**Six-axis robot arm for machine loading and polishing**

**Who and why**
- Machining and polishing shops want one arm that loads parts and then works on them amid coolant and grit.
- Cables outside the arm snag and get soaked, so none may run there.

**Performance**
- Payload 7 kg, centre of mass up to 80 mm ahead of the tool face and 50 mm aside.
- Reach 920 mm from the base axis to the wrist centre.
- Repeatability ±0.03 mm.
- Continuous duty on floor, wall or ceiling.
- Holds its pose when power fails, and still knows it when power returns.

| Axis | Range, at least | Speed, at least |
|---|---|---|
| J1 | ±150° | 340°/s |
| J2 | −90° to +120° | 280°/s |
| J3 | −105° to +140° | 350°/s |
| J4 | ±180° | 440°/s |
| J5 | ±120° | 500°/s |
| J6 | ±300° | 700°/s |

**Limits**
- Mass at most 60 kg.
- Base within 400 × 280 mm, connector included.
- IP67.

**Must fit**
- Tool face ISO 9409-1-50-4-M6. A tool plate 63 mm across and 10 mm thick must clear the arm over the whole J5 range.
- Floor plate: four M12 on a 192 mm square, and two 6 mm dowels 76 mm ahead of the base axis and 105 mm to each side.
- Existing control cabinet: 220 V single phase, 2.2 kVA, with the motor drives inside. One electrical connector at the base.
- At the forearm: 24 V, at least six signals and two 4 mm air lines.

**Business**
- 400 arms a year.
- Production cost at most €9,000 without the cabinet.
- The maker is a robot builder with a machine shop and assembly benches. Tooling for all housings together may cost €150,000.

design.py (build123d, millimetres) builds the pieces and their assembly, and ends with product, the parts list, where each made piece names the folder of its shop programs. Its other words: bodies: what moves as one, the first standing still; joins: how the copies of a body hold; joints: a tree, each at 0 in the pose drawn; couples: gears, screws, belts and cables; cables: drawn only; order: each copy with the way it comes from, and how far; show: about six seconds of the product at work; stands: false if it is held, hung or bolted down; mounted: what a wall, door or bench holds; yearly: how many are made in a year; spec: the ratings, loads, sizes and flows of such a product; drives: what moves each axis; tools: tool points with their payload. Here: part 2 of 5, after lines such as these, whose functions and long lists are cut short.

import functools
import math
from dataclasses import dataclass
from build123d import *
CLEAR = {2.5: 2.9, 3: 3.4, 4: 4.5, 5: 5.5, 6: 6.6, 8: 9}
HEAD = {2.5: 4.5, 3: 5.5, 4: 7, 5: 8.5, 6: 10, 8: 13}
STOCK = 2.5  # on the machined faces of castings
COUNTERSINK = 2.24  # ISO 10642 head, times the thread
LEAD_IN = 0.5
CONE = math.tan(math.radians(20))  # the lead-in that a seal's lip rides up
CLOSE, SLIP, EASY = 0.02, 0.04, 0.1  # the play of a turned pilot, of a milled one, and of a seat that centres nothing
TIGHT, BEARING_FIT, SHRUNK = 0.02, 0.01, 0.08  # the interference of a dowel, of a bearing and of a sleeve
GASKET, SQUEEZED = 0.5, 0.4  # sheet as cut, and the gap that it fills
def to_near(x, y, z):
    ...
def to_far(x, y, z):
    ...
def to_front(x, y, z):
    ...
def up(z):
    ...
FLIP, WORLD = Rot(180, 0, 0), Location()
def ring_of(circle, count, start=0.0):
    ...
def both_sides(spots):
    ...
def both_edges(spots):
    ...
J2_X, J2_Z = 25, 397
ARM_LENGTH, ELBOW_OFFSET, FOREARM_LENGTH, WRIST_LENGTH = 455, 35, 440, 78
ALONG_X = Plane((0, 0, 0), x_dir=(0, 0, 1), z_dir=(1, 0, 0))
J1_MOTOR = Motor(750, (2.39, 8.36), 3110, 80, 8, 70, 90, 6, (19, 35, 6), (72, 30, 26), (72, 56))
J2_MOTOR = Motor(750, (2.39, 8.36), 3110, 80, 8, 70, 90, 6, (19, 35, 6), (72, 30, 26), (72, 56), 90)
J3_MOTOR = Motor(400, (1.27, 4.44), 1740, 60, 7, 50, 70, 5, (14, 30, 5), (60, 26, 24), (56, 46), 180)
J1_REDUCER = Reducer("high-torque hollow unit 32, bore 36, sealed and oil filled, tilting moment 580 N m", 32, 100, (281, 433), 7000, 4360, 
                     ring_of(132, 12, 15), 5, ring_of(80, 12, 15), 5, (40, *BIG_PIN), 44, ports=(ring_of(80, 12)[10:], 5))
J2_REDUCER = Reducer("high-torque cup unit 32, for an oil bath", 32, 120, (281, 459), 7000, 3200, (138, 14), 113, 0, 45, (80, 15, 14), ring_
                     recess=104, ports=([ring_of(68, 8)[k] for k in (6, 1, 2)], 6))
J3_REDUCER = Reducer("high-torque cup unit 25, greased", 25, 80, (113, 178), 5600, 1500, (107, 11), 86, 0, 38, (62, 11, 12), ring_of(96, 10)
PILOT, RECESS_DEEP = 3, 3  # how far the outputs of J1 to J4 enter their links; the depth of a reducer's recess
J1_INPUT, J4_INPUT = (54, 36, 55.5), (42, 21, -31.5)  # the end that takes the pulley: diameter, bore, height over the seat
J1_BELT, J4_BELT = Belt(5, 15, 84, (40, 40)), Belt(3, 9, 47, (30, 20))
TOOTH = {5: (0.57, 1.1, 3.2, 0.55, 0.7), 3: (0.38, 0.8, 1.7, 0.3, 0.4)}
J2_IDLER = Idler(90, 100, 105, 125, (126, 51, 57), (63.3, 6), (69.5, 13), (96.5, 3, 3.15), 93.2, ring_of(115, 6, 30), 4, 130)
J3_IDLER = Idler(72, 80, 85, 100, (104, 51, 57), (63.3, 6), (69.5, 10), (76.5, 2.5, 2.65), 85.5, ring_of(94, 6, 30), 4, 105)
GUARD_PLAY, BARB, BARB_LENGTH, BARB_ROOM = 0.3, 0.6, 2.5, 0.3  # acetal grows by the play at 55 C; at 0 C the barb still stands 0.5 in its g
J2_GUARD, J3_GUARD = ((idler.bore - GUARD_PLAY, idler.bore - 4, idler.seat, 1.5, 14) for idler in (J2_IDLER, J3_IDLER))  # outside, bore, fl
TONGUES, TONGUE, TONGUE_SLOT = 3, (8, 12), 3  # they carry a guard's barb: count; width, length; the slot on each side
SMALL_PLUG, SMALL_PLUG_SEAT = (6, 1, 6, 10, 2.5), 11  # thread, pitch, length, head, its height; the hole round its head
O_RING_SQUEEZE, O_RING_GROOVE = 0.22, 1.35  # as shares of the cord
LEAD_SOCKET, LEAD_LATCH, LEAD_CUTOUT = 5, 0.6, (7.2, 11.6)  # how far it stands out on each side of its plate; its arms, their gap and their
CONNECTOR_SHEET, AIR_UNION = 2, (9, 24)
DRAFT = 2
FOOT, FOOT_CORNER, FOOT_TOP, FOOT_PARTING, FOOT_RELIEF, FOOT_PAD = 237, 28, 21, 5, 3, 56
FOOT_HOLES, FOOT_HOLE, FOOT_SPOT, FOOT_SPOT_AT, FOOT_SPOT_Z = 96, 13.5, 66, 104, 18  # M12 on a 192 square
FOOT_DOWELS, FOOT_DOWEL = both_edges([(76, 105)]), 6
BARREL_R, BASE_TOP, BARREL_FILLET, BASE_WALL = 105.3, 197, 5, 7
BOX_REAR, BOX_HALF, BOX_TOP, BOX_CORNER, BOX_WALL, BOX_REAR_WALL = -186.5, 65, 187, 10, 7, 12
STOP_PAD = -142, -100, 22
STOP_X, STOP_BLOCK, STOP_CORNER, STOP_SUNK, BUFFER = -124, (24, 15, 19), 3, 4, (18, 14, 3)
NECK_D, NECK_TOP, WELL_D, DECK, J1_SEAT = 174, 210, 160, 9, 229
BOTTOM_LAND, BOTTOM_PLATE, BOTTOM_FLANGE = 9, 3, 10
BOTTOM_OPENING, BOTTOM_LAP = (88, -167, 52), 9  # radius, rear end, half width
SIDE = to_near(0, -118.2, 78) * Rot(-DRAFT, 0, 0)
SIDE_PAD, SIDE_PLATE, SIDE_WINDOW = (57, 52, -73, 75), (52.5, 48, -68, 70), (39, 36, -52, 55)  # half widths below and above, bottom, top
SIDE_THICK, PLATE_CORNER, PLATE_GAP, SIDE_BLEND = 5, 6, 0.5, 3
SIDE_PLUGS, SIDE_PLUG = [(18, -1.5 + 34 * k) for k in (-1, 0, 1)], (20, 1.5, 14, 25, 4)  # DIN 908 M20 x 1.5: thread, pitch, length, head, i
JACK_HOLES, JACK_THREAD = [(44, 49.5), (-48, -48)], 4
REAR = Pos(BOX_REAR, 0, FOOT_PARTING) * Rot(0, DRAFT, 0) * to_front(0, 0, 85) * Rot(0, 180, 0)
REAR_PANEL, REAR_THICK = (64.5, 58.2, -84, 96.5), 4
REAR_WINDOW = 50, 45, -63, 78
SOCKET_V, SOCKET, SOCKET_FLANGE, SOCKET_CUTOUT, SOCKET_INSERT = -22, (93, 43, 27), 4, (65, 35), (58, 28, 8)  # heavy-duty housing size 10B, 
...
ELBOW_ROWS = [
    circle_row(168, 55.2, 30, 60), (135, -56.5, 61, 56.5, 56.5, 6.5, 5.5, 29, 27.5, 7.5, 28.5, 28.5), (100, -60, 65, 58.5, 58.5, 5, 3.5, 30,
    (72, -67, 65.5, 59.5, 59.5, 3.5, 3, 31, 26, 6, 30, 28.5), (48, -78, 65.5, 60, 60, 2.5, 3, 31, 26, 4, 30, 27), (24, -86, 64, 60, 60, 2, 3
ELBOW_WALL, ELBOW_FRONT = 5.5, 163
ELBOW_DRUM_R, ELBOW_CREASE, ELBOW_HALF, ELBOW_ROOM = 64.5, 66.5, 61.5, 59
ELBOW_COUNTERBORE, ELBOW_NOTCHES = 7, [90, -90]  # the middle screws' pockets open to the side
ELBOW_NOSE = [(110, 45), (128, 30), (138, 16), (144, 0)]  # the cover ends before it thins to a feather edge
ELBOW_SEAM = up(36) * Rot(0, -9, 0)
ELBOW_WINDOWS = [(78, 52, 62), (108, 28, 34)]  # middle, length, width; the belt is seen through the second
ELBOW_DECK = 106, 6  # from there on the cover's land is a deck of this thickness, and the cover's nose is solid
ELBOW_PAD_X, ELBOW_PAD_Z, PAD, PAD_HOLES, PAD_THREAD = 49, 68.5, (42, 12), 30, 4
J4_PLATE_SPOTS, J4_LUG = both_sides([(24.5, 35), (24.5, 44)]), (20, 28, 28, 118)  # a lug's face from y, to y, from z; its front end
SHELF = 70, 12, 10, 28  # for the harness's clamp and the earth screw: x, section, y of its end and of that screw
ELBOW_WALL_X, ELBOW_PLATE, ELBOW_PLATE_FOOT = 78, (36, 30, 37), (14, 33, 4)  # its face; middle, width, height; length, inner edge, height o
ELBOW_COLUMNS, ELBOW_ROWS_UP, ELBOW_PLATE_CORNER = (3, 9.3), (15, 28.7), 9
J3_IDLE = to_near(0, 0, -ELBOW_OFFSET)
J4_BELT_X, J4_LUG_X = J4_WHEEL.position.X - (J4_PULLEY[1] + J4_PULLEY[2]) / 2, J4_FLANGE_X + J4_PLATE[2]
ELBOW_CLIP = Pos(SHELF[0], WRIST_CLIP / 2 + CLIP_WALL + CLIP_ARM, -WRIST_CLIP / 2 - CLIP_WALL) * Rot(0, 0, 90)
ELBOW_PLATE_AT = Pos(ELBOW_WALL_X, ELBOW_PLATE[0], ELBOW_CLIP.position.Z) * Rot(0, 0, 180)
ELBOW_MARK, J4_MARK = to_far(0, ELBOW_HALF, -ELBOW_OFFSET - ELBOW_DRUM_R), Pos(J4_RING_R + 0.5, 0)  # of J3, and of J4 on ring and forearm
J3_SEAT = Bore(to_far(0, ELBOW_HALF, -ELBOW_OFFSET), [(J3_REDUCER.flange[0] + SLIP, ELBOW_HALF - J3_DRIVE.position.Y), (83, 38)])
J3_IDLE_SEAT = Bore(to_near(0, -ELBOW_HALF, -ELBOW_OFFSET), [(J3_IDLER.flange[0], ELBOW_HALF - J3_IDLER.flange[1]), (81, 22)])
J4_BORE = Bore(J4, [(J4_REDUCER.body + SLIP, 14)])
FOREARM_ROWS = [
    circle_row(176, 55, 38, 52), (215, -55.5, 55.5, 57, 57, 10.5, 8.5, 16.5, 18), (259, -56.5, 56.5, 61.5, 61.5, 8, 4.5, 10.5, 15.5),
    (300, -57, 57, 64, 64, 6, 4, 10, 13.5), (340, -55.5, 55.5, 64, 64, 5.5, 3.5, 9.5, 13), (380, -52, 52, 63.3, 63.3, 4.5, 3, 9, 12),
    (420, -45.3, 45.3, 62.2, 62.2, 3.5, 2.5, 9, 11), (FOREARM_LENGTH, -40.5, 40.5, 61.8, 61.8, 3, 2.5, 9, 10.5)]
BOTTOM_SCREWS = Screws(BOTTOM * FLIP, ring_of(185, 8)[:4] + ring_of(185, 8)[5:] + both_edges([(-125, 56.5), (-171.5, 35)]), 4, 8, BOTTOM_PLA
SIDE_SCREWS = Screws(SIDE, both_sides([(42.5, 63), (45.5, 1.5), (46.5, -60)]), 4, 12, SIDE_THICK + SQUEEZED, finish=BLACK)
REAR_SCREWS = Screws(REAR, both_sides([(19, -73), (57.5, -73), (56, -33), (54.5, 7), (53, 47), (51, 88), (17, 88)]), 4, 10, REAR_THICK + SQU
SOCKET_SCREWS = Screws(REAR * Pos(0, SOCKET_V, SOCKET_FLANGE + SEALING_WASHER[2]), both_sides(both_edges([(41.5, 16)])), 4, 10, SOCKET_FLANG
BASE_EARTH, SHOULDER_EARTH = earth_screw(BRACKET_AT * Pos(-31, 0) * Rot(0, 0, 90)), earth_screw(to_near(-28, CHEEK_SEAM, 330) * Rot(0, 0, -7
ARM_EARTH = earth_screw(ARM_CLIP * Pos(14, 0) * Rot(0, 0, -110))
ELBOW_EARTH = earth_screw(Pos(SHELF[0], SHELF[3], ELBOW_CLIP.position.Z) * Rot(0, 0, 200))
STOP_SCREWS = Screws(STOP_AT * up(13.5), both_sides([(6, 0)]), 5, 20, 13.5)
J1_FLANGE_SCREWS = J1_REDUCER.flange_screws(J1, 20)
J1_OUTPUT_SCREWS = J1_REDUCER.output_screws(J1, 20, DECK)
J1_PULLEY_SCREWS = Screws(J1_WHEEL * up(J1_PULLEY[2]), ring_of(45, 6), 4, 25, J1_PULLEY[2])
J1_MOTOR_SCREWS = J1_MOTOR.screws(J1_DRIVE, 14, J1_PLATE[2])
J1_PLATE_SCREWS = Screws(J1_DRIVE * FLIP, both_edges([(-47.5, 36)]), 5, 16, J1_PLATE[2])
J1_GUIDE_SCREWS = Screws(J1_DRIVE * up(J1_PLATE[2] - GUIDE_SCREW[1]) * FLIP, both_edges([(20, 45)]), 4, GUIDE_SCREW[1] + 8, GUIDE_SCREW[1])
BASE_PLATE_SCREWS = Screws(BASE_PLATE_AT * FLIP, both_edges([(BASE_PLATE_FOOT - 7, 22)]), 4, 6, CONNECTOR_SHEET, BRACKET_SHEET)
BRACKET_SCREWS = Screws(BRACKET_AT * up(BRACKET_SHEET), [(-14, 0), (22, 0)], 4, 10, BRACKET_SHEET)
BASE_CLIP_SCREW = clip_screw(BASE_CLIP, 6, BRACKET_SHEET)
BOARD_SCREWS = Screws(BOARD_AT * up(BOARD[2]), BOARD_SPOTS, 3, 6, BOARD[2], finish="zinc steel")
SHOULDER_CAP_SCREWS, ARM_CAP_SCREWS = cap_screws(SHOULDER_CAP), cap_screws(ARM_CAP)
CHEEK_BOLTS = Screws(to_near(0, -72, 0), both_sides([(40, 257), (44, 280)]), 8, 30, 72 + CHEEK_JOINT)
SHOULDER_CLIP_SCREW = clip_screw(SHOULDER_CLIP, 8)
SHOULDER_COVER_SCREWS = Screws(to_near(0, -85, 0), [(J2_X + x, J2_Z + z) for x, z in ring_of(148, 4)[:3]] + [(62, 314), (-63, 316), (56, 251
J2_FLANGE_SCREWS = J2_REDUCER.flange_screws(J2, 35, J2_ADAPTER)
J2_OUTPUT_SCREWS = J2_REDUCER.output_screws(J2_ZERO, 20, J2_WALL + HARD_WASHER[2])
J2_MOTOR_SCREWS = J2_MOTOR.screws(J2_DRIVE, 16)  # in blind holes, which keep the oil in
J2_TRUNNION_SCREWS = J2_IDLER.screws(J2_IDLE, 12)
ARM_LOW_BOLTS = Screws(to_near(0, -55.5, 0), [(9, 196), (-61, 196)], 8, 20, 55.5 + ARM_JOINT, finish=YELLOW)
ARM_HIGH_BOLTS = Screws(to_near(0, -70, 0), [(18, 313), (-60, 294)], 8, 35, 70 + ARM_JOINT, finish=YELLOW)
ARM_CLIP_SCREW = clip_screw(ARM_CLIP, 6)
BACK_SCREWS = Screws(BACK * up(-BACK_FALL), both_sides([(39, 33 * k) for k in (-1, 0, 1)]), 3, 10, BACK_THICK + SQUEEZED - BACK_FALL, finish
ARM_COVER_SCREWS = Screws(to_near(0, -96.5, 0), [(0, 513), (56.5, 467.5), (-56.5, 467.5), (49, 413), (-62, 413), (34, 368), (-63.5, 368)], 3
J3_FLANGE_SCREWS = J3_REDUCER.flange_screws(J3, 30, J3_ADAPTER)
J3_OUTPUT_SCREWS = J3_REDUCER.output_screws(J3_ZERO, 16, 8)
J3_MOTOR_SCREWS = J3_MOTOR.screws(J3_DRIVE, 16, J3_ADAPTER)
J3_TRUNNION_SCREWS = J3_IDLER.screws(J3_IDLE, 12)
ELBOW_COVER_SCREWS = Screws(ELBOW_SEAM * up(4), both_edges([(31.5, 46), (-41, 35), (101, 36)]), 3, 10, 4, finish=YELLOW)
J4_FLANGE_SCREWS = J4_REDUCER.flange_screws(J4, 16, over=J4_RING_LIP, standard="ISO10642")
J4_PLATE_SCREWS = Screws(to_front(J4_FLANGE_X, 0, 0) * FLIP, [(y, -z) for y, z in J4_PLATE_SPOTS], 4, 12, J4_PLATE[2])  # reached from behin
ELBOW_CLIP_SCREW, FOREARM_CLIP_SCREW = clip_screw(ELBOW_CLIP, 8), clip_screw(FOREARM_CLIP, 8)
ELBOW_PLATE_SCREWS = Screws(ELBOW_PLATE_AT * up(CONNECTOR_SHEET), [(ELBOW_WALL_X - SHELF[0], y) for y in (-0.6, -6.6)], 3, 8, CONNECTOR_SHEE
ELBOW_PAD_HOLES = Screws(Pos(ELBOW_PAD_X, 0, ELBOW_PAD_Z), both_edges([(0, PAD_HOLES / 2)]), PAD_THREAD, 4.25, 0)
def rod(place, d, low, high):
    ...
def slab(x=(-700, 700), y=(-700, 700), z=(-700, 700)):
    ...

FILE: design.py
def prism(place, outline, low, high):
    return Solid.extrude(place * up(low) * outline.faces()[0], (place * up(high)).position - (place * up(low)).position)


def rounded(corners, radius):
    """A polygon with its corners rounded."""
    with BuildSketch() as outline:
        Polygon(*corners, align=None)
        fillet(outline.vertices(), radius)
    face = outline.face()
    return face if face.normal_at().Z > 0 else -face


def window(x, y, width, height, radius):
    return rounded([(x + i * width / 2, y + j * height / 2) for i, j in ((-1, -1), (1, -1), (1, 1), (-1, 1))], radius)


def trapezium(sizes, radius, grow=0.0):
    below, above, bottom, top = sizes
    return rounded([(-below - grow, bottom - grow), (below + grow, bottom - grow), (above + grow, top + grow), (-above - grow, top + grow)], radius + grow)


def broken(profile, size=LEAD_IN):
    """An anticlockwise lathe profile of (r, z) with its outside corners chamfered."""
    out = []
    for before, (r, z), after in zip([profile[-1], *profile], profile, [*profile[1:], profile[0]]):
        a, b = Vector(r - before[0], z - before[1]), Vector(after[0] - r, after[1] - z)
        if r > 0 and a.normalized().cross(b.normalized()).Z > 0.95 and min(a.length, b.length) > 2.2 * size:
            out += [(r + step.X, z + step.Y) for step in (a.normalized() * -size, b.normalized() * size)]
        else:
            out.append((r, z))
    return out


def turned(profile):
    """A profile of (r, z) revolved about z."""
    return Solid.revolve(Face(Wire.make_polygon([(r, 0, z) for r, z in profile])), 360, Axis.Z)


def notches(screws, ways, width, height=45):
    """A pocket over each head that opens to the side."""
    with BuildSketch() as outline:
        SlotCenterToCenter(width, width)
    return [prism(seat * Rot(0, 0, way) * Pos(width / 2, 0), outline.sketch, 0, height) for seat, way in zip(screws.seats(), ways)]


def zero_mark(place):
    return rod(place, NOTCH, -NOTCH_DEEP, 1)


def cut(*tools):
    add([t for tool in tools for t in (tool if isinstance(tool, list) else [tool])], mode=Mode.SUBTRACT)


def keep(shape):
    add(shape, mode=Mode.INTERSECT)


# ================================================================ sculpted skins
def bow(p, q, a, b):
    """An arc from p, heading a, to q, heading b."""
    reach = math.dist(p, q) / 3 / math.cos((b - a) / 4) ** 2
    return Edge.make_bezier(p, (p[0] + reach * math.cos(a), p[1] + reach * math.sin(a)), (q[0] - reach * math.cos(b), q[1] - reach * math.sin(b)), q)


def quarter(r, half, crown, bulge, corner_x, corner_y, creased):
    """Face, corner and side of a quarter section. The face leaves the parting line with draft, or flat from a crease."""
    face, side = math.atan2(bulge, half - corner_y), 2 * math.atan2(crown, r - corner_x)
    lean = face if creased else math.radians(1.2)
    points = [(r, 0), (r - bulge, half - corner_y), (r - corner_x, half - crown), (0, half)]
    ways = [math.pi / 2 + lean, math.pi / 2 + 2 * face - lean, math.pi - side, math.pi]
    return [bow(*points[k:k + 2], *ways[k:k + 2]) for k in range(3)]


def cross_section(row, creased):
    at, back, front, near, far, crown = row[:6]
    r = (front - back) / 2
    halves = [quarter(r, half, crown, *row[6:9], creased) + [e.mirror(Plane.YZ) for e in quarter(r, half, crown, *row[9:], creased)[::-1]] for half in (far, near)]
    return Pos(back + r, 0, at) * Face(Wire(halves[0] + [e.mirror(Plane.XZ) for e in halves[1][::-1]]))


def even(rows, count):
    """Rows at even steps, on curves that pass through the given ones and never overshoot them."""
    rows = [(*r, *r[6:]) if len(r) == 9 else r for r in rows]
    steps = [math.hypot(b[0] - a[0], max(abs(v - u) for u, v in zip(a[1:5], b[1:5]))) for a, b in zip(rows, rows[1:])]
    rates = [[(v - u) / h for u, v in zip(a, b)] for a, b, h in zip(rows, rows[1:], steps)]
    slopes = [rates[0], *([2 * p * q / (p + q) if p * q > 0 else 0 for p, q in zip(a, b)] for a, b in zip(rates, rates[1:])), rates[-1]]
    out = []
    for i in range(count):
        s, k = i * sum(steps) / (count - 1), 0
        while k < len(steps) - 1 and s > steps[k]:
            s, k = s - steps[k], k + 1
        t, h = s / steps[k], steps[k]
        out.append([(1 + 2 * t) * (1 - t) ** 2 * a + t * (1 - t) ** 2 * h * p + t * t * (3 - 2 * t) * b + t * t * (t - 1) * h * q for a, b, p, q in zip(rows[k], rows[k + 1], slopes[k], slopes[k + 1])])
    return out


def inside(rows, wall):
    """The rows of the room behind a wall."""
    out = []
    for k, row in enumerate(rows):
        a, b = rows[max(k - 1, 0)], rows[k + 1] if k + 1 < len(rows) else None
        back, front, near, far = (wall * min(math.hypot(1, (b[i] - a[i]) / (b[0] - a[0])), 1.5) if b else wall for i in range(1, 5))
        crown = row[5] * (1 - 2 * wall / (row[2] - row[1]))
        corners = [v for bulge, x, y in (row[6:9], row[9:]) for v in (bulge * (1 - wall / row[3]), max(x - 0.6 * wall, bulge + 2.5), max(y - 0.6 * wall, crown + 2.5))]
        out.append((row[0], row[1] + back, row[2] - front, row[3] - near, row[4] - far, crown, *corners))
    return out


def sculpt(rows, count, wall, plane=Plane.XY, creased=False):
    """A skin lofted through rows and closed by a barrel about y at the last one; with wall, the room inside it."""
    rows = inside(even(rows, count), wall) if wall else even(rows, count)
    at, back, front, near, far, crown = rows[-1][:6]
    far_edges, near_edges = (quarter((front - back) / 2, half, crown, *rows[-1][6:9], creased) for half in (far, near))
    end = Face(Wire([*far_edges, Edge.make_line((0, far), (0, -near)), *(e.mirror(Plane.XZ) for e in near_edges)]))
    place = plane.location * Pos((back + front) / 2, 0, at)
    sections = [plane * cross_section(row, creased) for row in rows]
    with BuildPart() as skin:
        loft(sections)
        revolve(place * end, Axis((0, 0, 0), (0, -1 if at > rows[0][0] else 1, 0)).located(place), 180)
    return skin.part

@functools.cache
def shoulder_skin(wall=0.0):
    return sculpt(SHOULDER_ROWS[3:] if wall else SHOULDER_ROWS, 16 if wall else 24, wall)


@functools.cache
def arm_skin(wall=0.0):
    return sculpt(ARM_ROWS, 20, wall, creased=True)


@functools.cache
def elbow_skin(wall=0.0):
    return sculpt(ELBOW_ROWS, 10, wall, ALONG_X)


@functools.cache
def forearm_skin(wall=0.0):
    return sculpt(FOREARM_ROWS, 12, wall, ALONG_X)


def drum(place, r, crease, half):
    """A joint's barrel, with draft from the crease in its middle."""
    return place * turned([(0, -half), (r, -half), (crease, 0), (r, half), (0, half)])


def land(cover, place):
    """The sealing land of a cover, which lies SQUEEZED above place, laid flat."""
    faces = [f for f in (place.inverse() * cover).faces().filter_by(Plane.XY) if abs(f.center().Z - SQUEEZED) < 0.01]
    return up(-SQUEEZED) * max(faces, key=lambda f: f.area)


def gasket(outline):
    with BuildPart() as sheet:
        extrude(outline, GASKET, dir=(0, 0, 1))
    return sheet.part


# ================================================================ base
def barrel_r(z):
    return BARREL_R + (BASE_TOP - z) * math.tan(math.radians(DRAFT))


def keyhole(grow=0.0):
    """The opening under barrel and rear box."""
    r, rear, half = BOTTOM_OPENING
    with BuildSketch() as outline:
        Circle(r + grow)
        with Locations(((rear - grow) / 2, 0)):
            RectangleRounded(grow - rear, 2 * (half + grow), 6 + grow / 4)
        fillet([v for v in outline.vertices() if abs(math.hypot(v.X, v.Y) - r - grow) < 0.01 and v.X < 0], 20 - grow)
    return outline.sketch


@functools.cache
def base_shape():
    toe, floor = barrel_r(FOOT_TOP), J1_OUT + PILOT + J1_SPOT[1]
    with BuildPart() as box:
        with BuildSketch(Plane.XY.offset(FOOT_PARTING)):
            Rectangle(STOCK - BOX_REAR - REAR_SCREWS.grip, 2 * BOX_HALF, align=(Align.MAX, Align.CENTER))
        extrude(amount=BOX_TOP - FOOT_PARTING, taper=DRAFT)
        fillet(box.faces().sort_by(Axis.Z)[-1].edges().filter_by(Axis.X), BOX_CORNER)
    with BuildPart() as shape:
        with BuildSketch(Plane.XY.offset(FOOT_PARTING)) as foot:
            RectangleRounded(FOOT, FOOT, FOOT_CORNER)
        extrude(amount=FOOT_TOP - FOOT_PARTING, taper=DRAFT)
        extrude(foot.sketch, amount=-FOOT_PARTING - STOCK, taper=DRAFT)
        with BuildSketch(Plane.XZ):  # barrel, with the neck that carries the J1 seal's sleeve
            with BuildLine():
                RadiusArc((toe + BARREL_FILLET, FOOT_TOP), (barrel_r(FOOT_TOP + BARREL_FILLET), FOOT_TOP + BARREL_FILLET), BARREL_FILLET * 1.05)
                Polyline((barrel_r(FOOT_TOP + BARREL_FILLET), FOOT_TOP + BARREL_FILLET), (BARREL_R, BASE_TOP), (NECK_D / 2, BASE_TOP), (NECK_D / 2, NECK_TOP - 1), (NECK_D / 2 - 1, NECK_TOP),
                         (WELL_D / 2, NECK_TOP), (WELL_D / 2 - 3, floor), (0, floor), (0, FOOT_TOP), (toe + BARREL_FILLET, FOOT_TOP))
            make_face()
        revolve(axis=Axis.Z)
        add(box.part)
        with BuildSketch(Plane(SIDE)) as pad:
            below, above, bottom, top = SIDE_PAD
            Polygon((-below, bottom), (below, bottom), (above, top), (-above, top), align=None)
            fillet(pad.vertices().sort_by(Axis.Y)[-2:], PLATE_CORNER + 4)
        extrude(amount=-35)
        fillet([e for e in shape.edges(Select.NEW) if e.center().Z > FOOT_TOP + BARREL_FILLET], SIDE_BLEND)
        with BuildSketch(Plane.XY.offset(BOX_TOP - 2)):
            with Locations(((STOP_PAD[0] + STOP_PAD[1]) / 2, 0)):
                RectangleRounded(STOP_PAD[1] - STOP_PAD[0], 2 * STOP_PAD[2], 5)
        extrude(amount=BASE_TOP - BOX_TOP + 2, taper=2 * DRAFT)
        with Locations(up(FOOT_TOP + 5)):
            with GridLocations(2 * FOOT_SPOT_AT, 2 * FOOT_SPOT_AT, 2, 2):
                Hole(FOOT_SPOT / 2, FOOT_TOP + 5 - FOOT_SPOT_Z)
    return shape.part


def j1_pads(stock=0.0):
    return [prism(seat * up(-screws.grip), window(0, 0, *J1_PAD[:2], 5), -J1_PAD[2] - 1, stock) for screws in (J1_GUIDE_SCREWS, J1_PLATE_SCREWS) for seat in screws.seats()]


@functools.cache
def base_room():
    """The hollow of barrel and rear box, with its windows"""
    floor, deck = BOTTOM_LAND + BOTTOM_FLANGE, J1_OUT - DECK
    with BuildPart() as room:
        with BuildSketch(Plane.XZ) as profile:
            Polygon((0, floor), (barrel_r(floor) - BASE_WALL, floor), (barrel_r(deck) - BASE_WALL, BASE_TOP - BASE_WALL), (NECK_D / 2, BASE_TOP - BASE_WALL), (NECK_D / 2 - 10, deck), (0, deck), align=None)
            fillet([v for v in profile.vertices() if v.X > 1], 4)
        revolve(axis=Axis.Z)
        with BuildSketch(Plane.XY.offset(floor)):
            with Locations(((BOX_REAR + BOX_REAR_WALL) / 2, 0)):
                RectangleRounded(-BOX_REAR - BOX_REAR_WALL, 2 * (BOX_HALF - BOX_WALL) + 1, 5)
        extrude(amount=BOX_TOP - BOX_WALL - floor, taper=DRAFT)
        cut([prism(seat, window(-back, math.copysign(8, y), 14 + 2 * back, 30, 6), -55, -screws.grip - J1_PAD[2])
             for screws, back in ((J1_GUIDE_SCREWS, 0), (J1_PLATE_SCREWS, 8)) for seat, (_, y) in zip(screws.seats(), screws.spots)], j1_pads())
        cut([prism(seat, window(math.copysign(3, x) * (abs(x) > 50), math.copysign(3, y) * (abs(y) > 50), 10 + 6 * (abs(x) > 50), 10 + 6 * (abs(y) > 50), 4.5), -17, -5) for seat, (x, y) in zip(REAR_SCREWS.seats(), REAR_SCREWS.spots)])
        cut(prism(SIDE, window(*SILL, 4), -SILL_BACK, -10))
        add(prism(WORLD, keyhole(), -25, floor + 1))
        add(prism(SIDE, trapezium(SIDE_WINDOW, PLATE_CORNER), -SILL_FACE, 1))
        add(prism(REAR, trapezium(REAR_WINDOW, PLATE_CORNER), -17.5, 1))
    return room.part


def stop_outline(play=0.0):
    return window(0, 0, STOP_BLOCK[0] + play, STOP_BLOCK[1] + play, STOP_CORNER)


def make_base():
    with BuildPart() as base:
        add(base_shape())
        cut(slab(z=(-9, 0)))
        cut(slab(x=(-FOOT_PAD, FOOT_PAD), z=(-1, FOOT_RELIEF)), slab(y=(-FOOT_PAD, FOOT_PAD), z=(-1, FOOT_RELIEF)))
        cut(base_room())
        cut(rod(J1_BORE.place, J1_SPOT[0], 0, J1_SPOT[1] + 1))
        cut(J1_BORE.solid(), prism(WORLD, keyhole(BOTTOM_LAP + PLATE_GAP), -1, BOTTOM_LAND))
        cut(prism(SIDE, trapezium(SIDE_PLATE, PLATE_CORNER, PLATE_GAP), -SIDE_SCREWS.grip, 1), REAR * slab(z=(-REAR_SCREWS.grip, 9)))
        cut([rod(Pos(x, y), FOOT_HOLE, -1, FOOT_TOP) for x, y in both_sides(both_edges([(FOOT_HOLES, FOOT_HOLES)]))], [rod(Pos(x, y), FOOT_DOWEL, -1, FOOT_TOP) for x, y in FOOT_DOWELS])
        cut(prism(STOP_AT, stop_outline(EASY), 0, STOP_SUNK + 1), zero_mark(J1_MARKS[0]))
        cut(prism(J1_REDUCER.pin_at(J1), dowel_slot_outline(SLIP), -0.1, DECK + 0.1))  # radial: the pilot centres the output, the dowel only sets its angle
        cut(*(screws.tapped() for screws in (BOTTOM_SCREWS, SIDE_SCREWS, REAR_SCREWS, STOP_SCREWS, J1_PLATE_SCREWS, J1_GUIDE_SCREWS, BRACKET_SCREWS, BASE_EARTH)), J1_OUTPUT_SCREWS.holes())
        cut([rod(port, OIL_FITTING[1] + 1, -0.1, DECK + 0.1) for port in J1_REDUCER.ports_at(J1)])
    return base.part


def make_bottom_plate():
    with BuildPart() as plate:
        extrude(keyhole(BOTTOM_LAP), BOTTOM_PLATE)
        with Locations([(x, -y) for x, y in BOTTOM_SCREWS.spots]):
            Hole(CLEAR[BOTTOM_SCREWS.d] / 2)
    return plate.part


def frame_gasket(outside, opening, spots, d):
    with BuildSketch() as outline:
        add(outside)
        add(opening, mode=Mode.SUBTRACT)
        with Locations(spots):
            Circle(CLEAR[d] / 2, mode=Mode.SUBTRACT)
    return gasket(outline.sketch)


def make_bottom_gasket():
    return frame_gasket(keyhole(BOTTOM_LAP), keyhole(), [(x, -y) for x, y in BOTTOM_SCREWS.spots], BOTTOM_SCREWS.d)


def make_side_plate():
    with BuildPart() as plate:
        extrude(trapezium(SIDE_PLATE, PLATE_CORNER), -SIDE_THICK)
        for spots, d in ((SIDE_SCREWS.spots, CLEAR[SIDE_SCREWS.d]), (SIDE_PLUGS, SIDE_PLUG[0]), (JACK_HOLES, JACK_THREAD)):
            with Locations(spots):
                Hole(d / 2)
    return plate.part


def make_side_gasket():
    return frame_gasket(trapezium(SIDE_PLATE, PLATE_CORNER), trapezium(SIDE_WINDOW, PLATE_CORNER), SIDE_SCREWS.spots, SIDE_SCREWS.d)


def rear_outline():
    below, above, bottom, top = REAR_PANEL
    with BuildSketch() as outline:
        Polygon((-below, bottom), (below, bottom), (above, top), (-above, top), align=None)
        fillet(outline.vertices().sort_by(Axis.Y)[-2:], BOX_CORNER - PLATE_GAP)
        fillet(outline.vertices().sort_by(Axis.Y)[:2], 2)
    return outline.face()


def make_rear_panel():
    with BuildPart() as panel:
        extrude(rear_outline(), -REAR_THICK)
        cut(prism(WORLD, window(0, SOCKET_V, *SOCKET_CUTOUT, 4), -REAR_THICK, 0))
        with Locations(REAR_SCREWS.spots):
            Hole(CLEAR[REAR_SCREWS.d] / 2)
        with Locations(REAR_PORTS + OIL_PORTS):
            Hole(AIR_PORT[0] / 2)
        cut([REAR.inverse() * hole for hole in SOCKET_SCREWS.tapped()])
    return panel.part


def make_rear_gasket():
    return frame_gasket(rear_outline(), trapezium(REAR_WINDOW, PLATE_CORNER), REAR_SCREWS.spots, REAR_SCREWS.d)


def make_stop_block():  # stands in a pocket of the base, which takes the blow off its screws
    with BuildPart() as block:
        extrude(stop_outline(), STOP_BLOCK[2])
        with Locations(up(STOP_BLOCK[2])):
            with Locations(STOP_SCREWS.spots):
                CounterBoreHole(CLEAR[5] / 2, HEAD[5] / 2 + 0.25, STOP_BLOCK[2] - STOP_SCREWS.grip)
    return block.part


def make_stop_buffer():
    with BuildPart() as buffer:
        extrude(window(0, 0, *BUFFER[:2], 2), BUFFER[2])
    return buffer.part


def track_profile(sizes, stock=0.0):
    seat, track, length, cone = sizes
    inner, outer = (seat - SHRUNK) / 2 - stock, track / 2 + stock
    return broken([(inner, 0), (outer, 0), (outer, length - cone - stock / CONE), (track / 2 - cone * CONE, length), (inner, length)], LEAD_IN + stock)


def make_j1_sleeve():  # the hardened track of the J1 seal
    with BuildPart() as track:
        add(turned(track_profile(J1_SLEEVE)))
    return track.part


def make_j1_motor_plate():  # slotted: the motor is drawn back with a spring balance to tighten the belt
    with BuildPart() as plate:
        with BuildSketch():
            RectangleRounded(*J1_PLATE[:2], 6)
            with Locations((J1_TAIL[0] / 2, 0)):
                RectangleRounded(-J1_TAIL[0], J1_TAIL[1], 6)
            Circle(J1_MOTOR.pilot / 2 + 0.1, mode=Mode.SUBTRACT)
            with Locations(J1_PLATE_SCREWS.spots + J1_GUIDE_SCREWS.spots):
                SlotCenterToCenter(2 * J1_TAKE_UP, CLEAR[J1_PLATE_SCREWS.d], mode=Mode.SUBTRACT)
        extrude(amount=J1_PLATE[2])
        with Locations(J1_MOTOR_SCREWS.spots):
            Hole(J1_MOTOR.screw / 2)
        with Locations((J1_HOOK[0], 0)):
            Hole(J1_HOOK[1] / 2)
    return plate.part


def wheel_r(pitch, teeth):
    return teeth * pitch / math.tau - TOOTH[pitch][0]


def groove_spots(pitch, teeth):
    return ring_of(2 * (wheel_r(pitch, teeth) - TOOTH[pitch][3]), teeth)


def toothed(pitch, teeth, hollow=None):
    """A pulley's outline: round grooves between lands with rounded tips. With hollow, an arc of that radius joins the tips in place of each groove."""
    r, (groove, under, tip), step = wheel_r(pitch, teeth), TOOTH[pitch][2:], 360 / teeth
    aside = math.acos(((r - under) ** 2 + (r - tip) ** 2 - (groove / 2 + tip) ** 2) / (2 * (r - under) * (r - tip)))
    corner, hollow = Vector(math.cos(aside), math.sin(aside)) * (r - tip), hollow or groove / 2
    centre = Vector(corner.X + math.sqrt((hollow + tip) ** 2 - corner.Y ** 2), 0)
    inward, outward = (centre - corner).normalized(), corner.normalized()
    rounding = [corner + way * tip for way in (inward, (inward + outward).normalized(), outward)]
    other = [Vector(p.X, -p.Y) for p in rounding[::-1]]
    arcs = [other, (other[2], centre - Vector(hollow, 0), rounding[0]), rounding, (rounding[2], Vector(r, 0).rotate(Axis.Z, step / 2), other[0].rotate(Axis.Z, step))]
    return Face(Wire([Edge.make_three_point_arc(*(p.rotate(Axis.Z, k * step) for p in arc)) for k in range(teeth) for arc in arcs]))


def grooves(pitch, teeth, low, high):
    return prism(WORLD, Face(Wire.make_circle(wheel_r(pitch, teeth) + 1), [toothed(pitch, teeth).outer_wire()]), low, high)


def hollow_pulley_profile(sizes, input_end, r, lead_in=0.0):
    """It centres on the end of a reducer's hollow input shaft."""
    (start, _, end, collar), (spigot, bore, _) = sizes, input_end
    rim = [(r, end - lead_in), (r - lead_in, end)] if lead_in else [(r, end)]
    return [(bore / 2, 0), (spigot / 2 + SLIP / 2, 0), (spigot / 2 + SLIP / 2, -1.5), (collar / 2, -1.5), (collar / 2, start), (r, start), *rim, (bore / 2, end)]


def hollow_pulley(belt, sizes, input_end, screws):
    with BuildPart() as pulley:
        add(turned(hollow_pulley_profile(sizes, input_end, wheel_r(belt.pitch, belt.wheels[0]), LEAD_IN)))
        cut(grooves(belt.pitch, belt.wheels[0], sizes[1], sizes[2] + 1))
        cut([rod(Pos(*spot), CLEAR[screws.d], 0, screws.grip) for spot in screws.spots])
    return pulley.part


def make_j1_pulley():
    return hollow_pulley(J1_BELT, J1_PULLEY, J1_INPUT, J1_PULLEY_SCREWS)


def tube_profile(sizes):
    outside, bore, flange, thick, length = sizes
    return broken([(bore / 2, -length), (outside / 2, -length), (outside / 2, 0), (flange / 2, 0), (flange / 2, thick), (bore / 2, thick)])


def make_j1_tube():  # keeps the harness off the spinning input shaft
    with BuildPart() as tube:
        add(turned(tube_profile(J1_TUBE)))
    return tube.part


def make_harness_bracket():  # carries the battery board and the harness's clamp, and comes out through the side window
    (left, strip, right), (foot, shelf, top), (wide, reach), t = BRACKET_X, BRACKET_Y, BRACKET_REACH, BRACKET_SHEET
    with BuildPart() as bracket:
        with BuildSketch(Plane.YZ.offset(left)) as side:
            Polygon((foot, 0), (shelf - t, 0), (shelf - t, -reach - t), (top, -reach - t), (top, -reach), (shelf, -reach), (shelf, t), (foot, t), align=None)
            for corners, r in (([(shelf - t, 0), (shelf, -reach)], BRACKET_BEND), ([(shelf, t), (shelf - t, -reach - t)], BRACKET_BEND + t)):
                fillet([v for v in side.vertices() if (round(v.X, 3), round(v.Y, 3)) in corners], r)
        extrude(amount=right - left)
        cut(slab(x=(left, strip), z=(-2 * reach, -wide)))
        cut([BRACKET_AT.inverse() * hole for hole in BRACKET_SCREWS.holes() + BASE_CLIP_SCREW.tapped() + BASE_PLATE_SCREWS.tapped() + BOARD_SCREWS.bosses(BOARD_SCREWS.d, -15, 0)])
    return bracket.part


def socket_seats(columns, rows, count):
    """The places of in-line sockets on a connector plate, row by row, with z toward their plugs."""
    across, pitch = columns
    return [to_front(0, ((across - 1) / 2 - k) * pitch, z) for z in rows for k in range(across)][:count]


BASE_SEATS, ELBOW_SEATS = socket_seats(BASE_COLUMNS, BASE_ROWS, 11), socket_seats(ELBOW_COLUMNS, ELBOW_ROWS_UP, 5)


def connector_plate(sizes, foot, seats, screws, place, *trims):
    """An angle whose foot lies on z = 0 toward +x, and whose wall looks along +x from x = 0."""
    (_, width, height), t = sizes, CONNECTOR_SHEET
    with BuildPart() as plate:
        with BuildSketch(Plane.XZ) as side:
            Polygon((-t, 0), (foot, 0), (foot, t), (0, t), (0, height), (-t, height), align=None)
            for corner, r in (((0, t), t), ((-t, 0), 2 * t)):
                fillet(side.vertices().sort_by_distance(corner)[0], r)
        extrude(amount=width / 2, both=True)
        cut([prism(seat, window(0, 0, *LEAD_CUTOUT, 0.5), -t, 0) for seat in seats], [place.inverse() * hole for hole in screws.holes()], *trims)
    return plate.part


def make_base_connector_plate():
    return connector_plate(BASE_PLATE, BASE_PLATE_FOOT, BASE_SEATS, BASE_PLATE_SCREWS, BASE_PLATE_AT)


def make_battery_board():  # keeps the encoders' turn counts
    with BuildPart() as board:
        extrude(window(0, 0, *BOARD[:2], BOARD_CORNER), BOARD[2])
        with Locations(BOARD_SPOTS):
            Hole(1.6)
        with Locations(CELL_SPOTS):
            Hole(CELL_HOLE / 2)
    return board.part


# ================================================================ shoulder
@functools.cache
def fork_gap(wall=0.0):
    """The gap between the shoulder's cheeks, over an arched floor."""
    arch = [(x, z - wall) for x, z in FORK_ARCH]
    with BuildPart() as gap:
        with BuildSketch(Plane.XZ):
            with BuildLine():
                ThreePointArc(*arch)
                Polyline(arch[0], (130, arch[0][1]), (130, 500), (arch[2][0], 500), arch[2])
            make_face()
        extrude(amount=FORK_HALF + wall, both=True)
        fillet(gap.edges().filter_by(GeomType.CIRCLE), FORK_FILLET + wall)
    return gap.part


@functools.cache
def shoulder_shape():
    with BuildPart() as shape:
        add(shoulder_skin())
        with BuildSketch(Plane.XZ) as lug:  # meets the stop block beyond 170 degrees
            Polygon(*LUG, align=None)
            fillet(lug.vertices().sort_by(Axis.X)[-2:], 2)
        extrude(amount=LUG_HALF, both=True, taper=3)
        fillet(shape.edges(Select.NEW), LUG_BLEND)
    return shape.part


@functools.cache
def shoulder_room():
    """The hollow of neck and far cheek"""
    with BuildPart() as room:
        add(shoulder_skin(SHOULDER_WALL))
        keep(slab(y=(CHEEK_JOINT + SHOULDER_WALL, 200), z=(SHOULDER_FLOOR + 0.5, J2_Z - 40)))
        cut(fork_gap(SHOULDER_WALL))
        cut(rod(to_far(J2_X, 0, J2_Z), 156, 40, 130))
        cut(CHEEK_BOLTS.bosses(18, -37, 0), rod(CHEEK_DOWEL, 14, -12, 0))
        add(prism(to_near(0, CHEEK_JOINT, 0), window(*CHEEK_WINDOW, 8), -SHOULDER_WALL - 2, 1))
    return room.part


def cheek_step(stock=0.0):
    return slab(y=(-200, CHEEK_JOINT - stock), z=(CHEEK_FOOT + stock, 600))


def dowel_hole(pin):
    return rod(pin, DOWEL - TIGHT, -DOWEL_LENGTH / 2 - 1, 0)


def dowel_slot_outline(play=2 * EASY):
    with BuildSketch() as outline:
        SlotCenterToCenter(DOWEL_SLOT, DOWEL + play)
    return outline.sketch


def dowel_slot(pin):
    return prism(pin, dowel_slot_outline(), 0, DOWEL_LENGTH / 2 + 1)

def make_shoulder():
    with BuildPart() as shoulder:
        add(shoulder_shape())
        cut(slab(z=(0, SHOULDER_FOOT)), cheek_step())
        cut(fork_gap())
        cut(shoulder_room())
        cut(turned(SKIRT), J2_POCKET.solid(), J2_RECESS.solid(1))
        cut(SKIRT_BORE.solid(), J1_PILOT.solid(), zero_mark(to_near(J2_X + DRUM_R, FORK_HALF, J2_Z)), zero_mark(J1_MARKS[1]), J2_REDUCER.pin_hole(J2_ZERO, J2_WALL))
        cut(J1_FLANGE_SCREWS.tapped(), J2_OUTPUT_SCREWS.holes(), rod(SHOULDER_CAP, KEY_HOLE, J2_OUT - SHOULDER_FAR, 0), CHEEK_BOLTS.tapped(), SHOULDER_CAP_SCREWS.tapped(), dowel_hole(CHEEK_DOWEL))
        cut([rod(port, SMALL_PLUG_SEAT, -0.1, J2_WALL + 0.1) for port in J2_REDUCER.ports_at(J2_ZERO)])
    return shoulder.part


def cheek_way():
    """Window and groove for the harness"""
    return [prism(to_near(0, CHEEK_JOINT, 0), window(*CHEEK_WINDOW, 8), -5, 35), prism(to_near(0, CHEEK_GROOVE[4], 0), window(*CHEEK_GROOVE[:4], 8), 0, 22)]


def make_shoulder_cheek():
    with BuildPart() as cheek:
        add(shoulder_skin())
        keep(slab(y=(CHEEK_SEAM, CHEEK_JOINT), z=(CHEEK_FOOT + CHEEK_GAP, 600)))
        cut(fork_gap())
        cut(cheek_way(), CHEEK_BORE.solid())
        cut(CHEEK_MOUTH.solid())
        cut(CHEEK_BOLTS.bosses(HEAD[8] + 1, 0, 12), CHEEK_BOLTS.holes(), SHOULDER_COVER_SCREWS.tapped(), SHOULDER_CLIP_SCREW.tapped(), SHOULDER_EARTH.tapped(), dowel_slot(CHEEK_DOWEL))
    return cheek.part


@functools.cache
def shoulder_cover_room():
    with BuildPart() as room:
        add(shoulder_skin(COVER_WALL))
        keep(slab(y=(-200, CHEEK_SEAM + 6), z=(CHEEK_FOOT + PLATE_GAP + COVER_END, 600)))
        cut([Pos(0, 15) * boss for boss in notches(SHOULDER_COVER_SCREWS, SHOULDER_NOTCHES, SHOULDER_NOTCH + 7, 70)])
    return room.part


@functools.cache
def make_shoulder_cover():
    with BuildPart() as cover:
        add(shoulder_skin())
        keep(slab(y=(-200, CHEEK_SEAM - SQUEEZED), z=(CHEEK_FOOT + PLATE_GAP, 600)))
        cut(shoulder_cover_room())
        cut(notches(SHOULDER_COVER_SCREWS, SHOULDER_NOTCHES, SHOULDER_NOTCH), SHOULDER_COVER_SCREWS.holes())
    return cover.part


def make_shoulder_gasket():
    return gasket(land(make_shoulder_cover(), to_near(0, CHEEK_SEAM, 0)))


CAP_PROFILE = broken([(0, -CAP_THICK), (CAP / 2, -CAP_THICK), (CAP / 2, 0), (0, 0)])


def make_cap():  # over the output screws of J2 and J3
    with BuildPart() as cap:
        add(turned(CAP_PROFILE))
        with Locations(ARM_CAP_SCREWS.spots):
            CounterSinkHole(CLEAR[3] / 2, 3 * COUNTERSINK / 2, counter_sink_angle=90)
        with Locations(CAP_JACKS):  # two screws lift it out of its recess
            Hole(JACK_THREAD / 2)
    return cap.part


def make_cap_gasket():
    return frame_gasket(Face(Wire.make_circle(CAP / 2)), Face(Wire.make_circle(CAP_OPENING / 2)), ARM_CAP_SCREWS.spots, ARM_CAP_SCREWS.d)


# ================================================================ upper arm
@functools.cache
def arm_gap(wall=0.0):
    """The gap between the arm's cheeks, over a saddle that the elbow clears at both ends of J3."""
    sections = []
    for x, middle, aside in SADDLE:
        half = [(45 + wall * 0.7, aside - wall * 0.8), (63 + wall, 368 - wall * 0.3), (70 + wall, 420)]
        bowl = Edge.make_spline([(x, y, z) for y, z in [*((-y, z) for y, z in half[::-1]), (0, middle - wall * 1.15), *half]], parameters=[-3.6, -2.2, -1.2, 0, 1.2, 2.2, 3.6])
        sections.append(Face(Wire([bowl, *Wire.make_polygon([bowl @ 1, (x, 70 + wall, 560), (x, -70 - wall, 560), bowl @ 0], close=False).edges()])))
    with BuildPart() as gap:
        loft(sections)
        keep(slab(y=(-ARM_FORK_HALF - wall, ARM_FORK_HALF + wall)))
    return gap.part


@functools.cache
def arm_shape(stock=0.0):
    with BuildPart() as shape:
        add(arm_skin())
        add(drum(J2_IDLE, DRUM_R - (DRUM_CREASE - DRUM_R) * stock / DRUM_HALF, DRUM_CREASE, DRUM_HALF + stock))
        fillet(shape.edges(Select.NEW), DRUM_BLEND)
    return shape.part


def arm_step(stock=0.0):
    return slab(y=(-200, ARM_JOINT - stock), z=(ARM_STEP + stock, 600))


def arm_bosses():
    """Metal round the bolts and the dowel of the removable cheek, out to the nearest wall."""
    spots = ARM_LOW_BOLTS.spots + ARM_HIGH_BOLTS.spots + [(ARM_DOWEL.position.X, ARM_DOWEL.position.Z)]
    return [prism(to_near(0, ARM_JOINT, 0), window(x + math.copysign(10, x - ARM_WINDOW[0]), z, 20 + d, d, d / 2 - 0.5), -deep, high)
            for (x, z), d, deep, high in zip(spots, (19, 19, 19, 19, 14), (21, 21, 21, 21, 13), (60, 60, 60, 60, 40))]


@functools.cache
def arm_room():
    """The hollow of drum, arm and far cheek, with two cross ribs"""
    rows = {z: min(even(ARM_ROWS, 200), key=lambda row: abs(row[0] - z)) for z in ARM_RIBS}
    ribs = [slab(z=(z, z + RIB)) - prism(up(z), window((r[1] + r[2]) / 2, 0, r[2] - r[1] - 2 * (ARM_WALL + RIB_DEEP), 2 * (r[3] - ARM_WALL - RIB_DEEP), 15), -1, RIB + 1) for z, r in rows.items()]
    with BuildPart() as room:
        add(arm_skin(ARM_WALL))
        cut(arm_gap(ARM_WALL))
        cut(arm_step(-ARM_WALL - 1), slab(z=(ARM_LENGTH - 35, 600)), rod(to_far(0, 0, ARM_LENGTH), 122, 40, 120))
        add(rod(J2_IDLE, 2 * DRUM_ROOM, -30, 45))
        cut(rod(J2_IDLE, 2 * DRUM_ROOM + 4, -70, -23), rod(J2_IDLE, 2 * DRUM_ROOM + 4, 40, 70))
        cut(ribs, arm_bosses())
        cut(prism(BACK, window(0, 0, 120, BACK_COVER[1] + 8, BACK_CORNER), -BACK_LAND, 0))
        cut([prism(BACK, window(x + math.copysign(7, x), y, BACK_BOSS[0] + 14, BACK_BOSS[0], 4), -BACK_BOSS[1], 0) for x, y in BACK_SCREWS.spots])
        add(prism(to_near(0, ARM_JOINT, 0), window(*ARM_WINDOW, 12), -ARM_WALL - 3, 1))
        add(prism(BACK, back_window(), -BACK_LAND - 1, 1))
    return room.part


def back_window():
    return window(0, 0, *BACK_WINDOW, 2 * BACK_CORNER)


def back_outline(grow=0.0):
    return window(0, 0, BACK_COVER[0] + 2 * grow, BACK_COVER[1] + 2 * grow, BACK_CORNER + grow)


def make_upper_arm():
    with BuildPart() as arm:
        add(arm_shape())
        cut(arm_step())
        cut(arm_gap())
        cut(arm_room())
        cut(J2_SEAT.solid(), J2_IDLE_SEAT.solid(), J3_POCKET.solid(), J3_RECESS.solid(1), zero_mark(to_far(DRUM_R, DRUM_HALF, 0)), zero_mark(ARM_MARK))
        cut(*(screws.tapped() for screws in (J2_FLANGE_SCREWS, J2_TRUNNION_SCREWS, ARM_LOW_BOLTS, ARM_HIGH_BOLTS, ARM_CAP_SCREWS)), J3_OUTPUT_SCREWS.holes(), dowel_hole(ARM_DOWEL))
        cut(rod(ARM_CAP, KEY_HOLE, J3_OUT - ARM_FAR, 0), J3_REDUCER.pin_hole(J3_ZERO, J3_OUTPUT_SCREWS.grip))
        cut(prism(BACK, back_outline(BACK_GAP), -BACK_THICK - SQUEEZED, 2), BACK_SCREWS.tapped())
    return arm.part


def make_back_cover():  # the way to the harness behind the J2 motor
    (width, length), d = BACK_COVER, BACK_SCREWS.d
    with BuildPart() as cover:
        with BuildSketch(Plane.XZ):
            Polygon((-width / 2, -BACK_THICK), (width / 2, -BACK_THICK), (width / 2, -BACK_FALL), (0, 0), (-width / 2, -BACK_FALL), align=None)
        extrude(amount=length / 2, both=True)
        fillet(cover.edges().filter_by(Axis.Z), BACK_CORNER)
        with Locations(BACK_SCREWS.spots):
            CounterSinkHole(CLEAR[d] / 2, COUNTERSINK * d / 2 + BACK_FALL, counter_sink_angle=90)
    return cover.part


def make_back_gasket():
    return frame_gasket(back_outline(), back_window(), BACK_SCREWS.spots, BACK_SCREWS.d)


@functools.cache
def arm_cheek_room():
    """The harness's way from the arm up to J3"""
    with BuildPart() as room:
        add(arm_skin(ARM_WALL - 1))
        keep(slab(y=(-200, ARM_JOINT - ARM_WALL), z=(ARM_WINDOW[1] - ARM_WINDOW[3] / 2 + 3, 600)))
        cut(arm_gap(ARM_WALL))
        cut(arm_bosses(), notches(ARM_HIGH_BOLTS, BOLT_NOTCHES, BOLT_POCKET + 9), [Pos(0, 5) * boss for boss in notches(ARM_HIGH_BOLTS, BOLT_NOTCHES, BOLT_POCKET + 9, 6)])
        cut(slab(y=(-200, ARM_SEAM + 5), z=(ARM_COVER_FOOT - 5, ARM_COVER_FOOT + 6)), rod(to_near(0, 0, ARM_LENGTH), 150, 50, ARM_HUB) & slab(z=(ARM_LENGTH - 56, 600)))
        cut([Pos(0, 40) * boss for boss in notches(ARM_COVER_SCREWS, ARM_NOTCHES, 11, 60)], prism(ARM_CLIP, window(-4, 6, 48, 26, 5), -15, 0))
        add(prism(to_near(0, ARM_JOINT, 0), window(*ARM_WINDOW, 12), -3, ARM_WALL + 2))
    return room.part


def make_arm_cheek():
    with BuildPart() as cheek:
        add(arm_skin())
        keep(slab(y=(-200, ARM_JOINT), z=(ARM_STEP + CHEEK_GAP, 600)))
        cut(slab(y=(-200, ARM_SEAM), z=(ARM_COVER_FOOT, 600)))
        cut(arm_gap())
        cut(arm_cheek_room())
        cut(ARM_CHEEK_BORE.solid(), notches(ARM_LOW_BOLTS, BOLT_NOTCHES, BOLT_POCKET), notches(ARM_HIGH_BOLTS, BOLT_NOTCHES, BOLT_POCKET))
        cut(ARM_CHEEK_MOUTH.solid())
        cut(ARM_LOW_BOLTS.holes(), ARM_HIGH_BOLTS.holes(), ARM_COVER_SCREWS.tapped(), ARM_CLIP_SCREW.tapped(), ARM_EARTH.tapped(), dowel_slot(ARM_DOWEL))
    return cheek.part


@functools.cache
def arm_cover_room():
    with BuildPart() as room:
        add(arm_skin(COVER_WALL))
        keep(slab(y=(-200, ARM_SEAM + 6), z=(ARM_COVER_FOOT + PLATE_GAP + COVER_END, 600)))
        cut([Pos(0, 15) * boss for boss in notches(ARM_COVER_SCREWS, ARM_NOTCHES, SMALL_NOTCH + 6)])
    return room.part


def loop_relief():
    """Floor and outline over the harness's loop at J3"""
    return to_near(0, ARM_RELIEF[1], ARM_LENGTH), Face(Wire.make_circle(ARM_RELIEF[0] / 2))


@functools.cache
def make_arm_cover():
    with BuildPart() as cover:
        add(arm_skin())
        keep(slab(y=(-200, ARM_SEAM - SQUEEZED), z=(ARM_COVER_FOOT + PLATE_GAP, 600)))
        cut(arm_cover_room())
        cut(prism(*loop_relief(), -6, 0))
        cut(notches(ARM_COVER_SCREWS, ARM_NOTCHES, SMALL_NOTCH), ARM_COVER_SCREWS.holes())
    return cover.part


def make_arm_gasket():
    return gasket(land(make_arm_cover(), to_near(0, ARM_SEAM, 0)))


def adapter_profile(motor, reducer, thick):
    pilot, spigot, r, top = (motor.pilot + CLOSE) / 2, (reducer.recess - CLOSE) / 2, reducer.flange[0] / 2 - EASY, thick + RECESS_DEEP - 0.5
    inside = [(spigot - 2.5, top), (spigot - 2.5, thick), (pilot, thick)]
    if reducer is J2_REDUCER:  # the rear wall of the oil bath, with the seat of its seal
        (_, seal, width), (stop, lip) = J2_INPUT_SEAL, J2_SEAL_STOP
        floor = thick - width
        inside = [(J2_SPIGOT_BORE / 2, top), (J2_SPIGOT_BORE / 2, thick), (seal / 2, thick), (seal / 2, floor), (stop / 2, floor), (stop / 2, floor - lip), (pilot, floor - lip)]
    return broken([(pilot, 0), (r, 0), (r, thick), (spigot, thick), (spigot, top), *inside], 0.3)


def adapter(motor, reducer, thick, screws, *cuts):
    """Centres a motor on its reducer: its bore takes the motor's pilot, and its spigot enters the reducer's recess."""
    with BuildPart() as disc:
        add(turned(adapter_profile(motor, reducer, thick)))
        with Locations(reducer.flange_spots):
            Hole(CLEAR[reducer.flange_screw] / 2)
        cut(motor.screws(WORLD, screws.length, screws.through).tapped(), *cuts)
    return disc.part


def o_ring_groove(cord):
    """Width and depth."""
    return round(O_RING_GROOVE * cord, 1), round((1 - O_RING_SQUEEZE) * cord, 1)


def make_j2_adapter():
    (bore, cord), (end, slot, deep) = J2_O_RING, J2_WEEP
    width, depth = o_ring_groove(cord)
    with BuildSketch() as weep:
        SlotOverall(2 * end, slot)
    return adapter(J2_MOTOR, J2_REDUCER, J2_ADAPTER, J2_MOTOR_SCREWS, sleeve(bore + 2 * cord - 2 * width, bore + 2 * cord, J2_ADAPTER - depth, J2_ADAPTER),
                   [prism(Rot(0, 0, way), weep.sketch, 0, deep) for way in (0, 90)])


def make_j3_adapter():
    return adapter(J3_MOTOR, J3_REDUCER, J3_ADAPTER, J3_MOTOR_SCREWS)


def trunnion_outside(idler):
    """From the flange outward: seal track with its cone, bearing seat and circlip groove."""
    flange, track, seat, cone, groove = idler.flange[0] / 2 - SLIP / 2, idler.track / 2, idler.seat / 2, idler.seal[1] / 4, sum(idler.bearing)
    return [(flange, idler.flange[1]), (flange, idler.flange[2]), (track, idler.flange[2]), (track, idler.bearing[0] - cone), (track - cone * CONE, idler.bearing[0]), (seat, idler.bearing[0]), (seat, idler.end)], \
        (idler.clip[0] / 2, groove, groove + idler.clip[2])


def barb_groove(idler, guard):
    """In the bore: bore, outside, from, to."""
    tip = idler.end - guard[4]
    return idler.bore - 1, idler.bore + 2 * (BARB + BARB_ROOM), tip - BARB_ROOM, tip + BARB_LENGTH + 0.2


def trunnion_profile(idler):
    return broken([(idler.bore / 2, idler.flange[1]), *trunnion_outside(idler)[0], (idler.bore / 2, idler.end)], 0.4)


def trunnion(idler, profile, groove):
    r, start, end = trunnion_outside(idler)[1]
    with BuildPart() as hollow:
        add(turned(profile))
        cut(turned([(r, start), (idler.seat, start), (idler.seat, end), (r, end)]), sleeve(*groove))
        cut([rod(Pos(*spot), CLEAR[idler.screw], *idler.flange[1:]) for spot in idler.spots])
    return hollow.part


def make_j2_trunnion():
    return trunnion(J2_IDLER, trunnion_profile(J2_IDLER), barb_groove(J2_IDLER, J2_GUARD))


def make_j3_trunnion():
    return trunnion(J3_IDLER, trunnion_profile(J3_IDLER), barb_groove(J3_IDLER, J3_GUARD))


def guard_profile(sizes):
    """Its barb snaps into the trunnion's groove."""
    outside, bore, flange, thick, length = sizes
    r, barb, catch = outside / 2, (outside + GUARD_PLAY) / 2 + BARB, BARB_LENGTH - length
    return [(bore / 2, -length), (barb - 1, -length), (barb, catch - 0.5), (barb, catch), (r, catch), (r, 0), (flange / 2, 0), (flange / 2, thick - LEAD_IN), (flange / 2 - LEAD_IN, thick),
            (bore / 2 + 1, thick), (bore / 2, thick - 1)]


def guard(sizes):
    """A closed ring, whose barb is left only on its springy tongues."""
    (outside, _, flange, _, length), (width, free) = sizes, TONGUE
    with BuildPart() as ring:
        add(turned(guard_profile(sizes)))
        with BuildSketch(Plane.XY.offset(-length)):
            Circle(flange / 2)
            Circle(outside / 2, mode=Mode.SUBTRACT)
            with PolarLocations(outside / 2, TONGUES):
                Rectangle(width, width, mode=Mode.SUBTRACT)
        extrude(amount=BARB_LENGTH, mode=Mode.SUBTRACT)
        with BuildSketch(Plane.XY.offset(-length)):
            with PolarLocations(outside / 2, TONGUES):
                with GridLocations(0, width + TONGUE_SLOT, 1, 2):
                    Rectangle(width, TONGUE_SLOT)
        extrude(amount=free, mode=Mode.SUBTRACT)
    return ring.part


def make_j2_guard():  # keeps the harness off the trunnion's rim
    return guard(J2_GUARD)


def make_j3_guard():
    return guard(J3_GUARD)


# ================================================================ elbow
def above_seam(height):
    return ELBOW_SEAM * slab(x=(-200, 300), y=(-200, 200), z=(height, 200))


def pad(x, z, depth):
    """A raised pad, still without holes, for the user's fittings."""
    with BuildPart() as boss:
        with BuildSketch(Plane.XY.offset(z)):
            with Locations((x, 0)):
                SlotOverall(*PAD, rotation=90)
        extrude(amount=-depth, taper=-12)
    return boss.part


@functools.cache
def elbow_shape():
    with BuildPart() as shape:
        add(elbow_skin())
        add(drum(J3_IDLE, ELBOW_DRUM_R, ELBOW_CREASE, ELBOW_HALF))
    return shape.part


def j4_lug_faces(stock=0.0):
    inner, outer, low, _ = J4_LUG
    return [slab((J4_LUG_X - stock, ELBOW_DECK[0] + 1), sorted((side * inner, side * outer)), (low, J4_PLATE_SPOTS[-1][1] + 5)) for side in (1, -1)]


@functools.cache
def elbow_room():
    """The hollow for the J3 and J4 motors, with the lugs of the J4 motor's plate and the shelf of the harness's clamp"""
    (inner, _, low, front), (x, section, end, _), top = J4_LUG, SHELF, ELBOW_CLIP.position.Z
    with BuildPart() as room:
        add(elbow_skin(ELBOW_WALL))
        add(rod(J3_IDLE, 2 * ELBOW_ROOM, -35, 45))
        cut(rod(J3_IDLE, 2 * ELBOW_ROOM + 2, -70, -31), rod(J3_IDLE, J3_REDUCER.flange[0] + 1, -70, -24.5), rod(J3_IDLE, 2 * ELBOW_ROOM + 2, 40, 70), slab(x=(ELBOW_FRONT - 12, 200)))
        cut([slab((ELBOW_DECK[0], front), sorted((side * inner, side * 70)), (low, 70)) for side in (1, -1)], above_seam(-ELBOW_DECK[1]) & slab(x=(ELBOW_DECK[0], 200)))
        cut(prism(WORLD, window(x, end + 30, section, 60, 5), top - section, top))
        cut([prism(seat, window(0, math.copysign(10, y), 9.5, 29.5, 4.5), -18, 20) for seat, (_, y) in zip(ELBOW_COVER_SCREWS.seats(), ELBOW_COVER_SCREWS.spots)])
        add([prism(WORLD, window(x, 0, length, width, 6), 20, 70) for x, length, width in ELBOW_WINDOWS])
        cut(j4_lug_faces())
    return room.part


def make_elbow():
    with BuildPart() as elbow:
        add(elbow_shape())
        cut(above_seam(0), slab(x=(ELBOW_FRONT, 200)))
        cut(elbow_room())
        cut(J3_SEAT.solid(), J3_IDLE_SEAT.solid(), J4_BORE.solid(), zero_mark(ELBOW_MARK))
        cut(*(screws.tapped() for screws in (J3_FLANGE_SCREWS, J3_TRUNNION_SCREWS, J4_FLANGE_SCREWS, J4_PLATE_SCREWS, ELBOW_COVER_SCREWS, ELBOW_CLIP_SCREW, ELBOW_EARTH, ELBOW_PLATE_SCREWS)))
    return elbow.part

@functools.cache
def elbow_cover_shape():
    with BuildPart() as shape:
        add(elbow_skin())
        add(pad(ELBOW_PAD_X, ELBOW_PAD_Z, 6))
        with BuildSketch(Plane(ELBOW_SEAM)):
            with BuildLine():
                nose = Spline(ELBOW_NOSE + [(x, -y) for x, y in ELBOW_NOSE[-2::-1]])
                Polyline(nose @ 0, (ELBOW_FRONT, ELBOW_NOSE[0][1]), (ELBOW_FRONT, -ELBOW_NOSE[0][1]), nose @ 1)
            make_face()
        extrude(amount=3, both=True, mode=Mode.SUBTRACT)
    return shape.part


@functools.cache
def elbow_cover_room():
    with BuildPart() as room:
        add(elbow_skin(COVER_WALL))
        keep(above_seam(-6))
        cut([prism(seat, window(0, math.copysign(9, y), 13, length, 5), -15, 30) for seat, (_, y), length in zip(ELBOW_COVER_SCREWS.seats(), ELBOW_COVER_SCREWS.spots, (31, 31, 28, 28, 28, 28))], slab(x=(ELBOW_DECK[0] + 2, 200)))
        cut(ELBOW_PAD_HOLES.bosses(9, -9.5, 0))
    return room.part


@functools.cache
def make_elbow_cover():
    with BuildPart() as cover:
        add(elbow_cover_shape())
        keep(above_seam(SQUEEZED))
        cut(elbow_cover_room())
        cut(notches(ELBOW_COVER_SCREWS, ELBOW_NOTCHES, SMALL_NOTCH), ELBOW_COVER_SCREWS.bosses(ELBOW_COUNTERBORE, 0, 40)[len(ELBOW_NOTCHES):], ELBOW_COVER_SCREWS.holes(), ELBOW_PAD_HOLES.tapped())
    return cover.part


def make_elbow_gasket():
    return gasket(land(make_elbow_cover(), ELBOW_SEAM))


def elbow_plate_trims():
    """Corners of what is cut from the wall, seen from the plugs: the notch over the earth screw, and the corner under the elbow's side."""
    (middle, width, height), (_, edge, neck), corner = ELBOW_PLATE, ELBOW_PLATE_FOOT, ELBOW_PLATE_CORNER
    return [(middle - edge, -20), (width, -20), (width, neck + CONNECTOR_SHEET), (middle - edge, neck + CONNECTOR_SHEET)], [(-width / 2, height - corner), (corner - width / 2, height), (-width / 2, height)]


def make_elbow_connector_plate():
    trims = [prism(to_front(0, 0, 0), Face(Wire.make_polygon(corners)), -CONNECTOR_SHEET, ELBOW_PLATE_FOOT[0]) for corners in elbow_plate_trims()]
    return connector_plate(ELBOW_PLATE, ELBOW_PLATE_FOOT[0], ELBOW_SEATS, ELBOW_PLATE_SCREWS, ELBOW_PLATE_AT, trims)
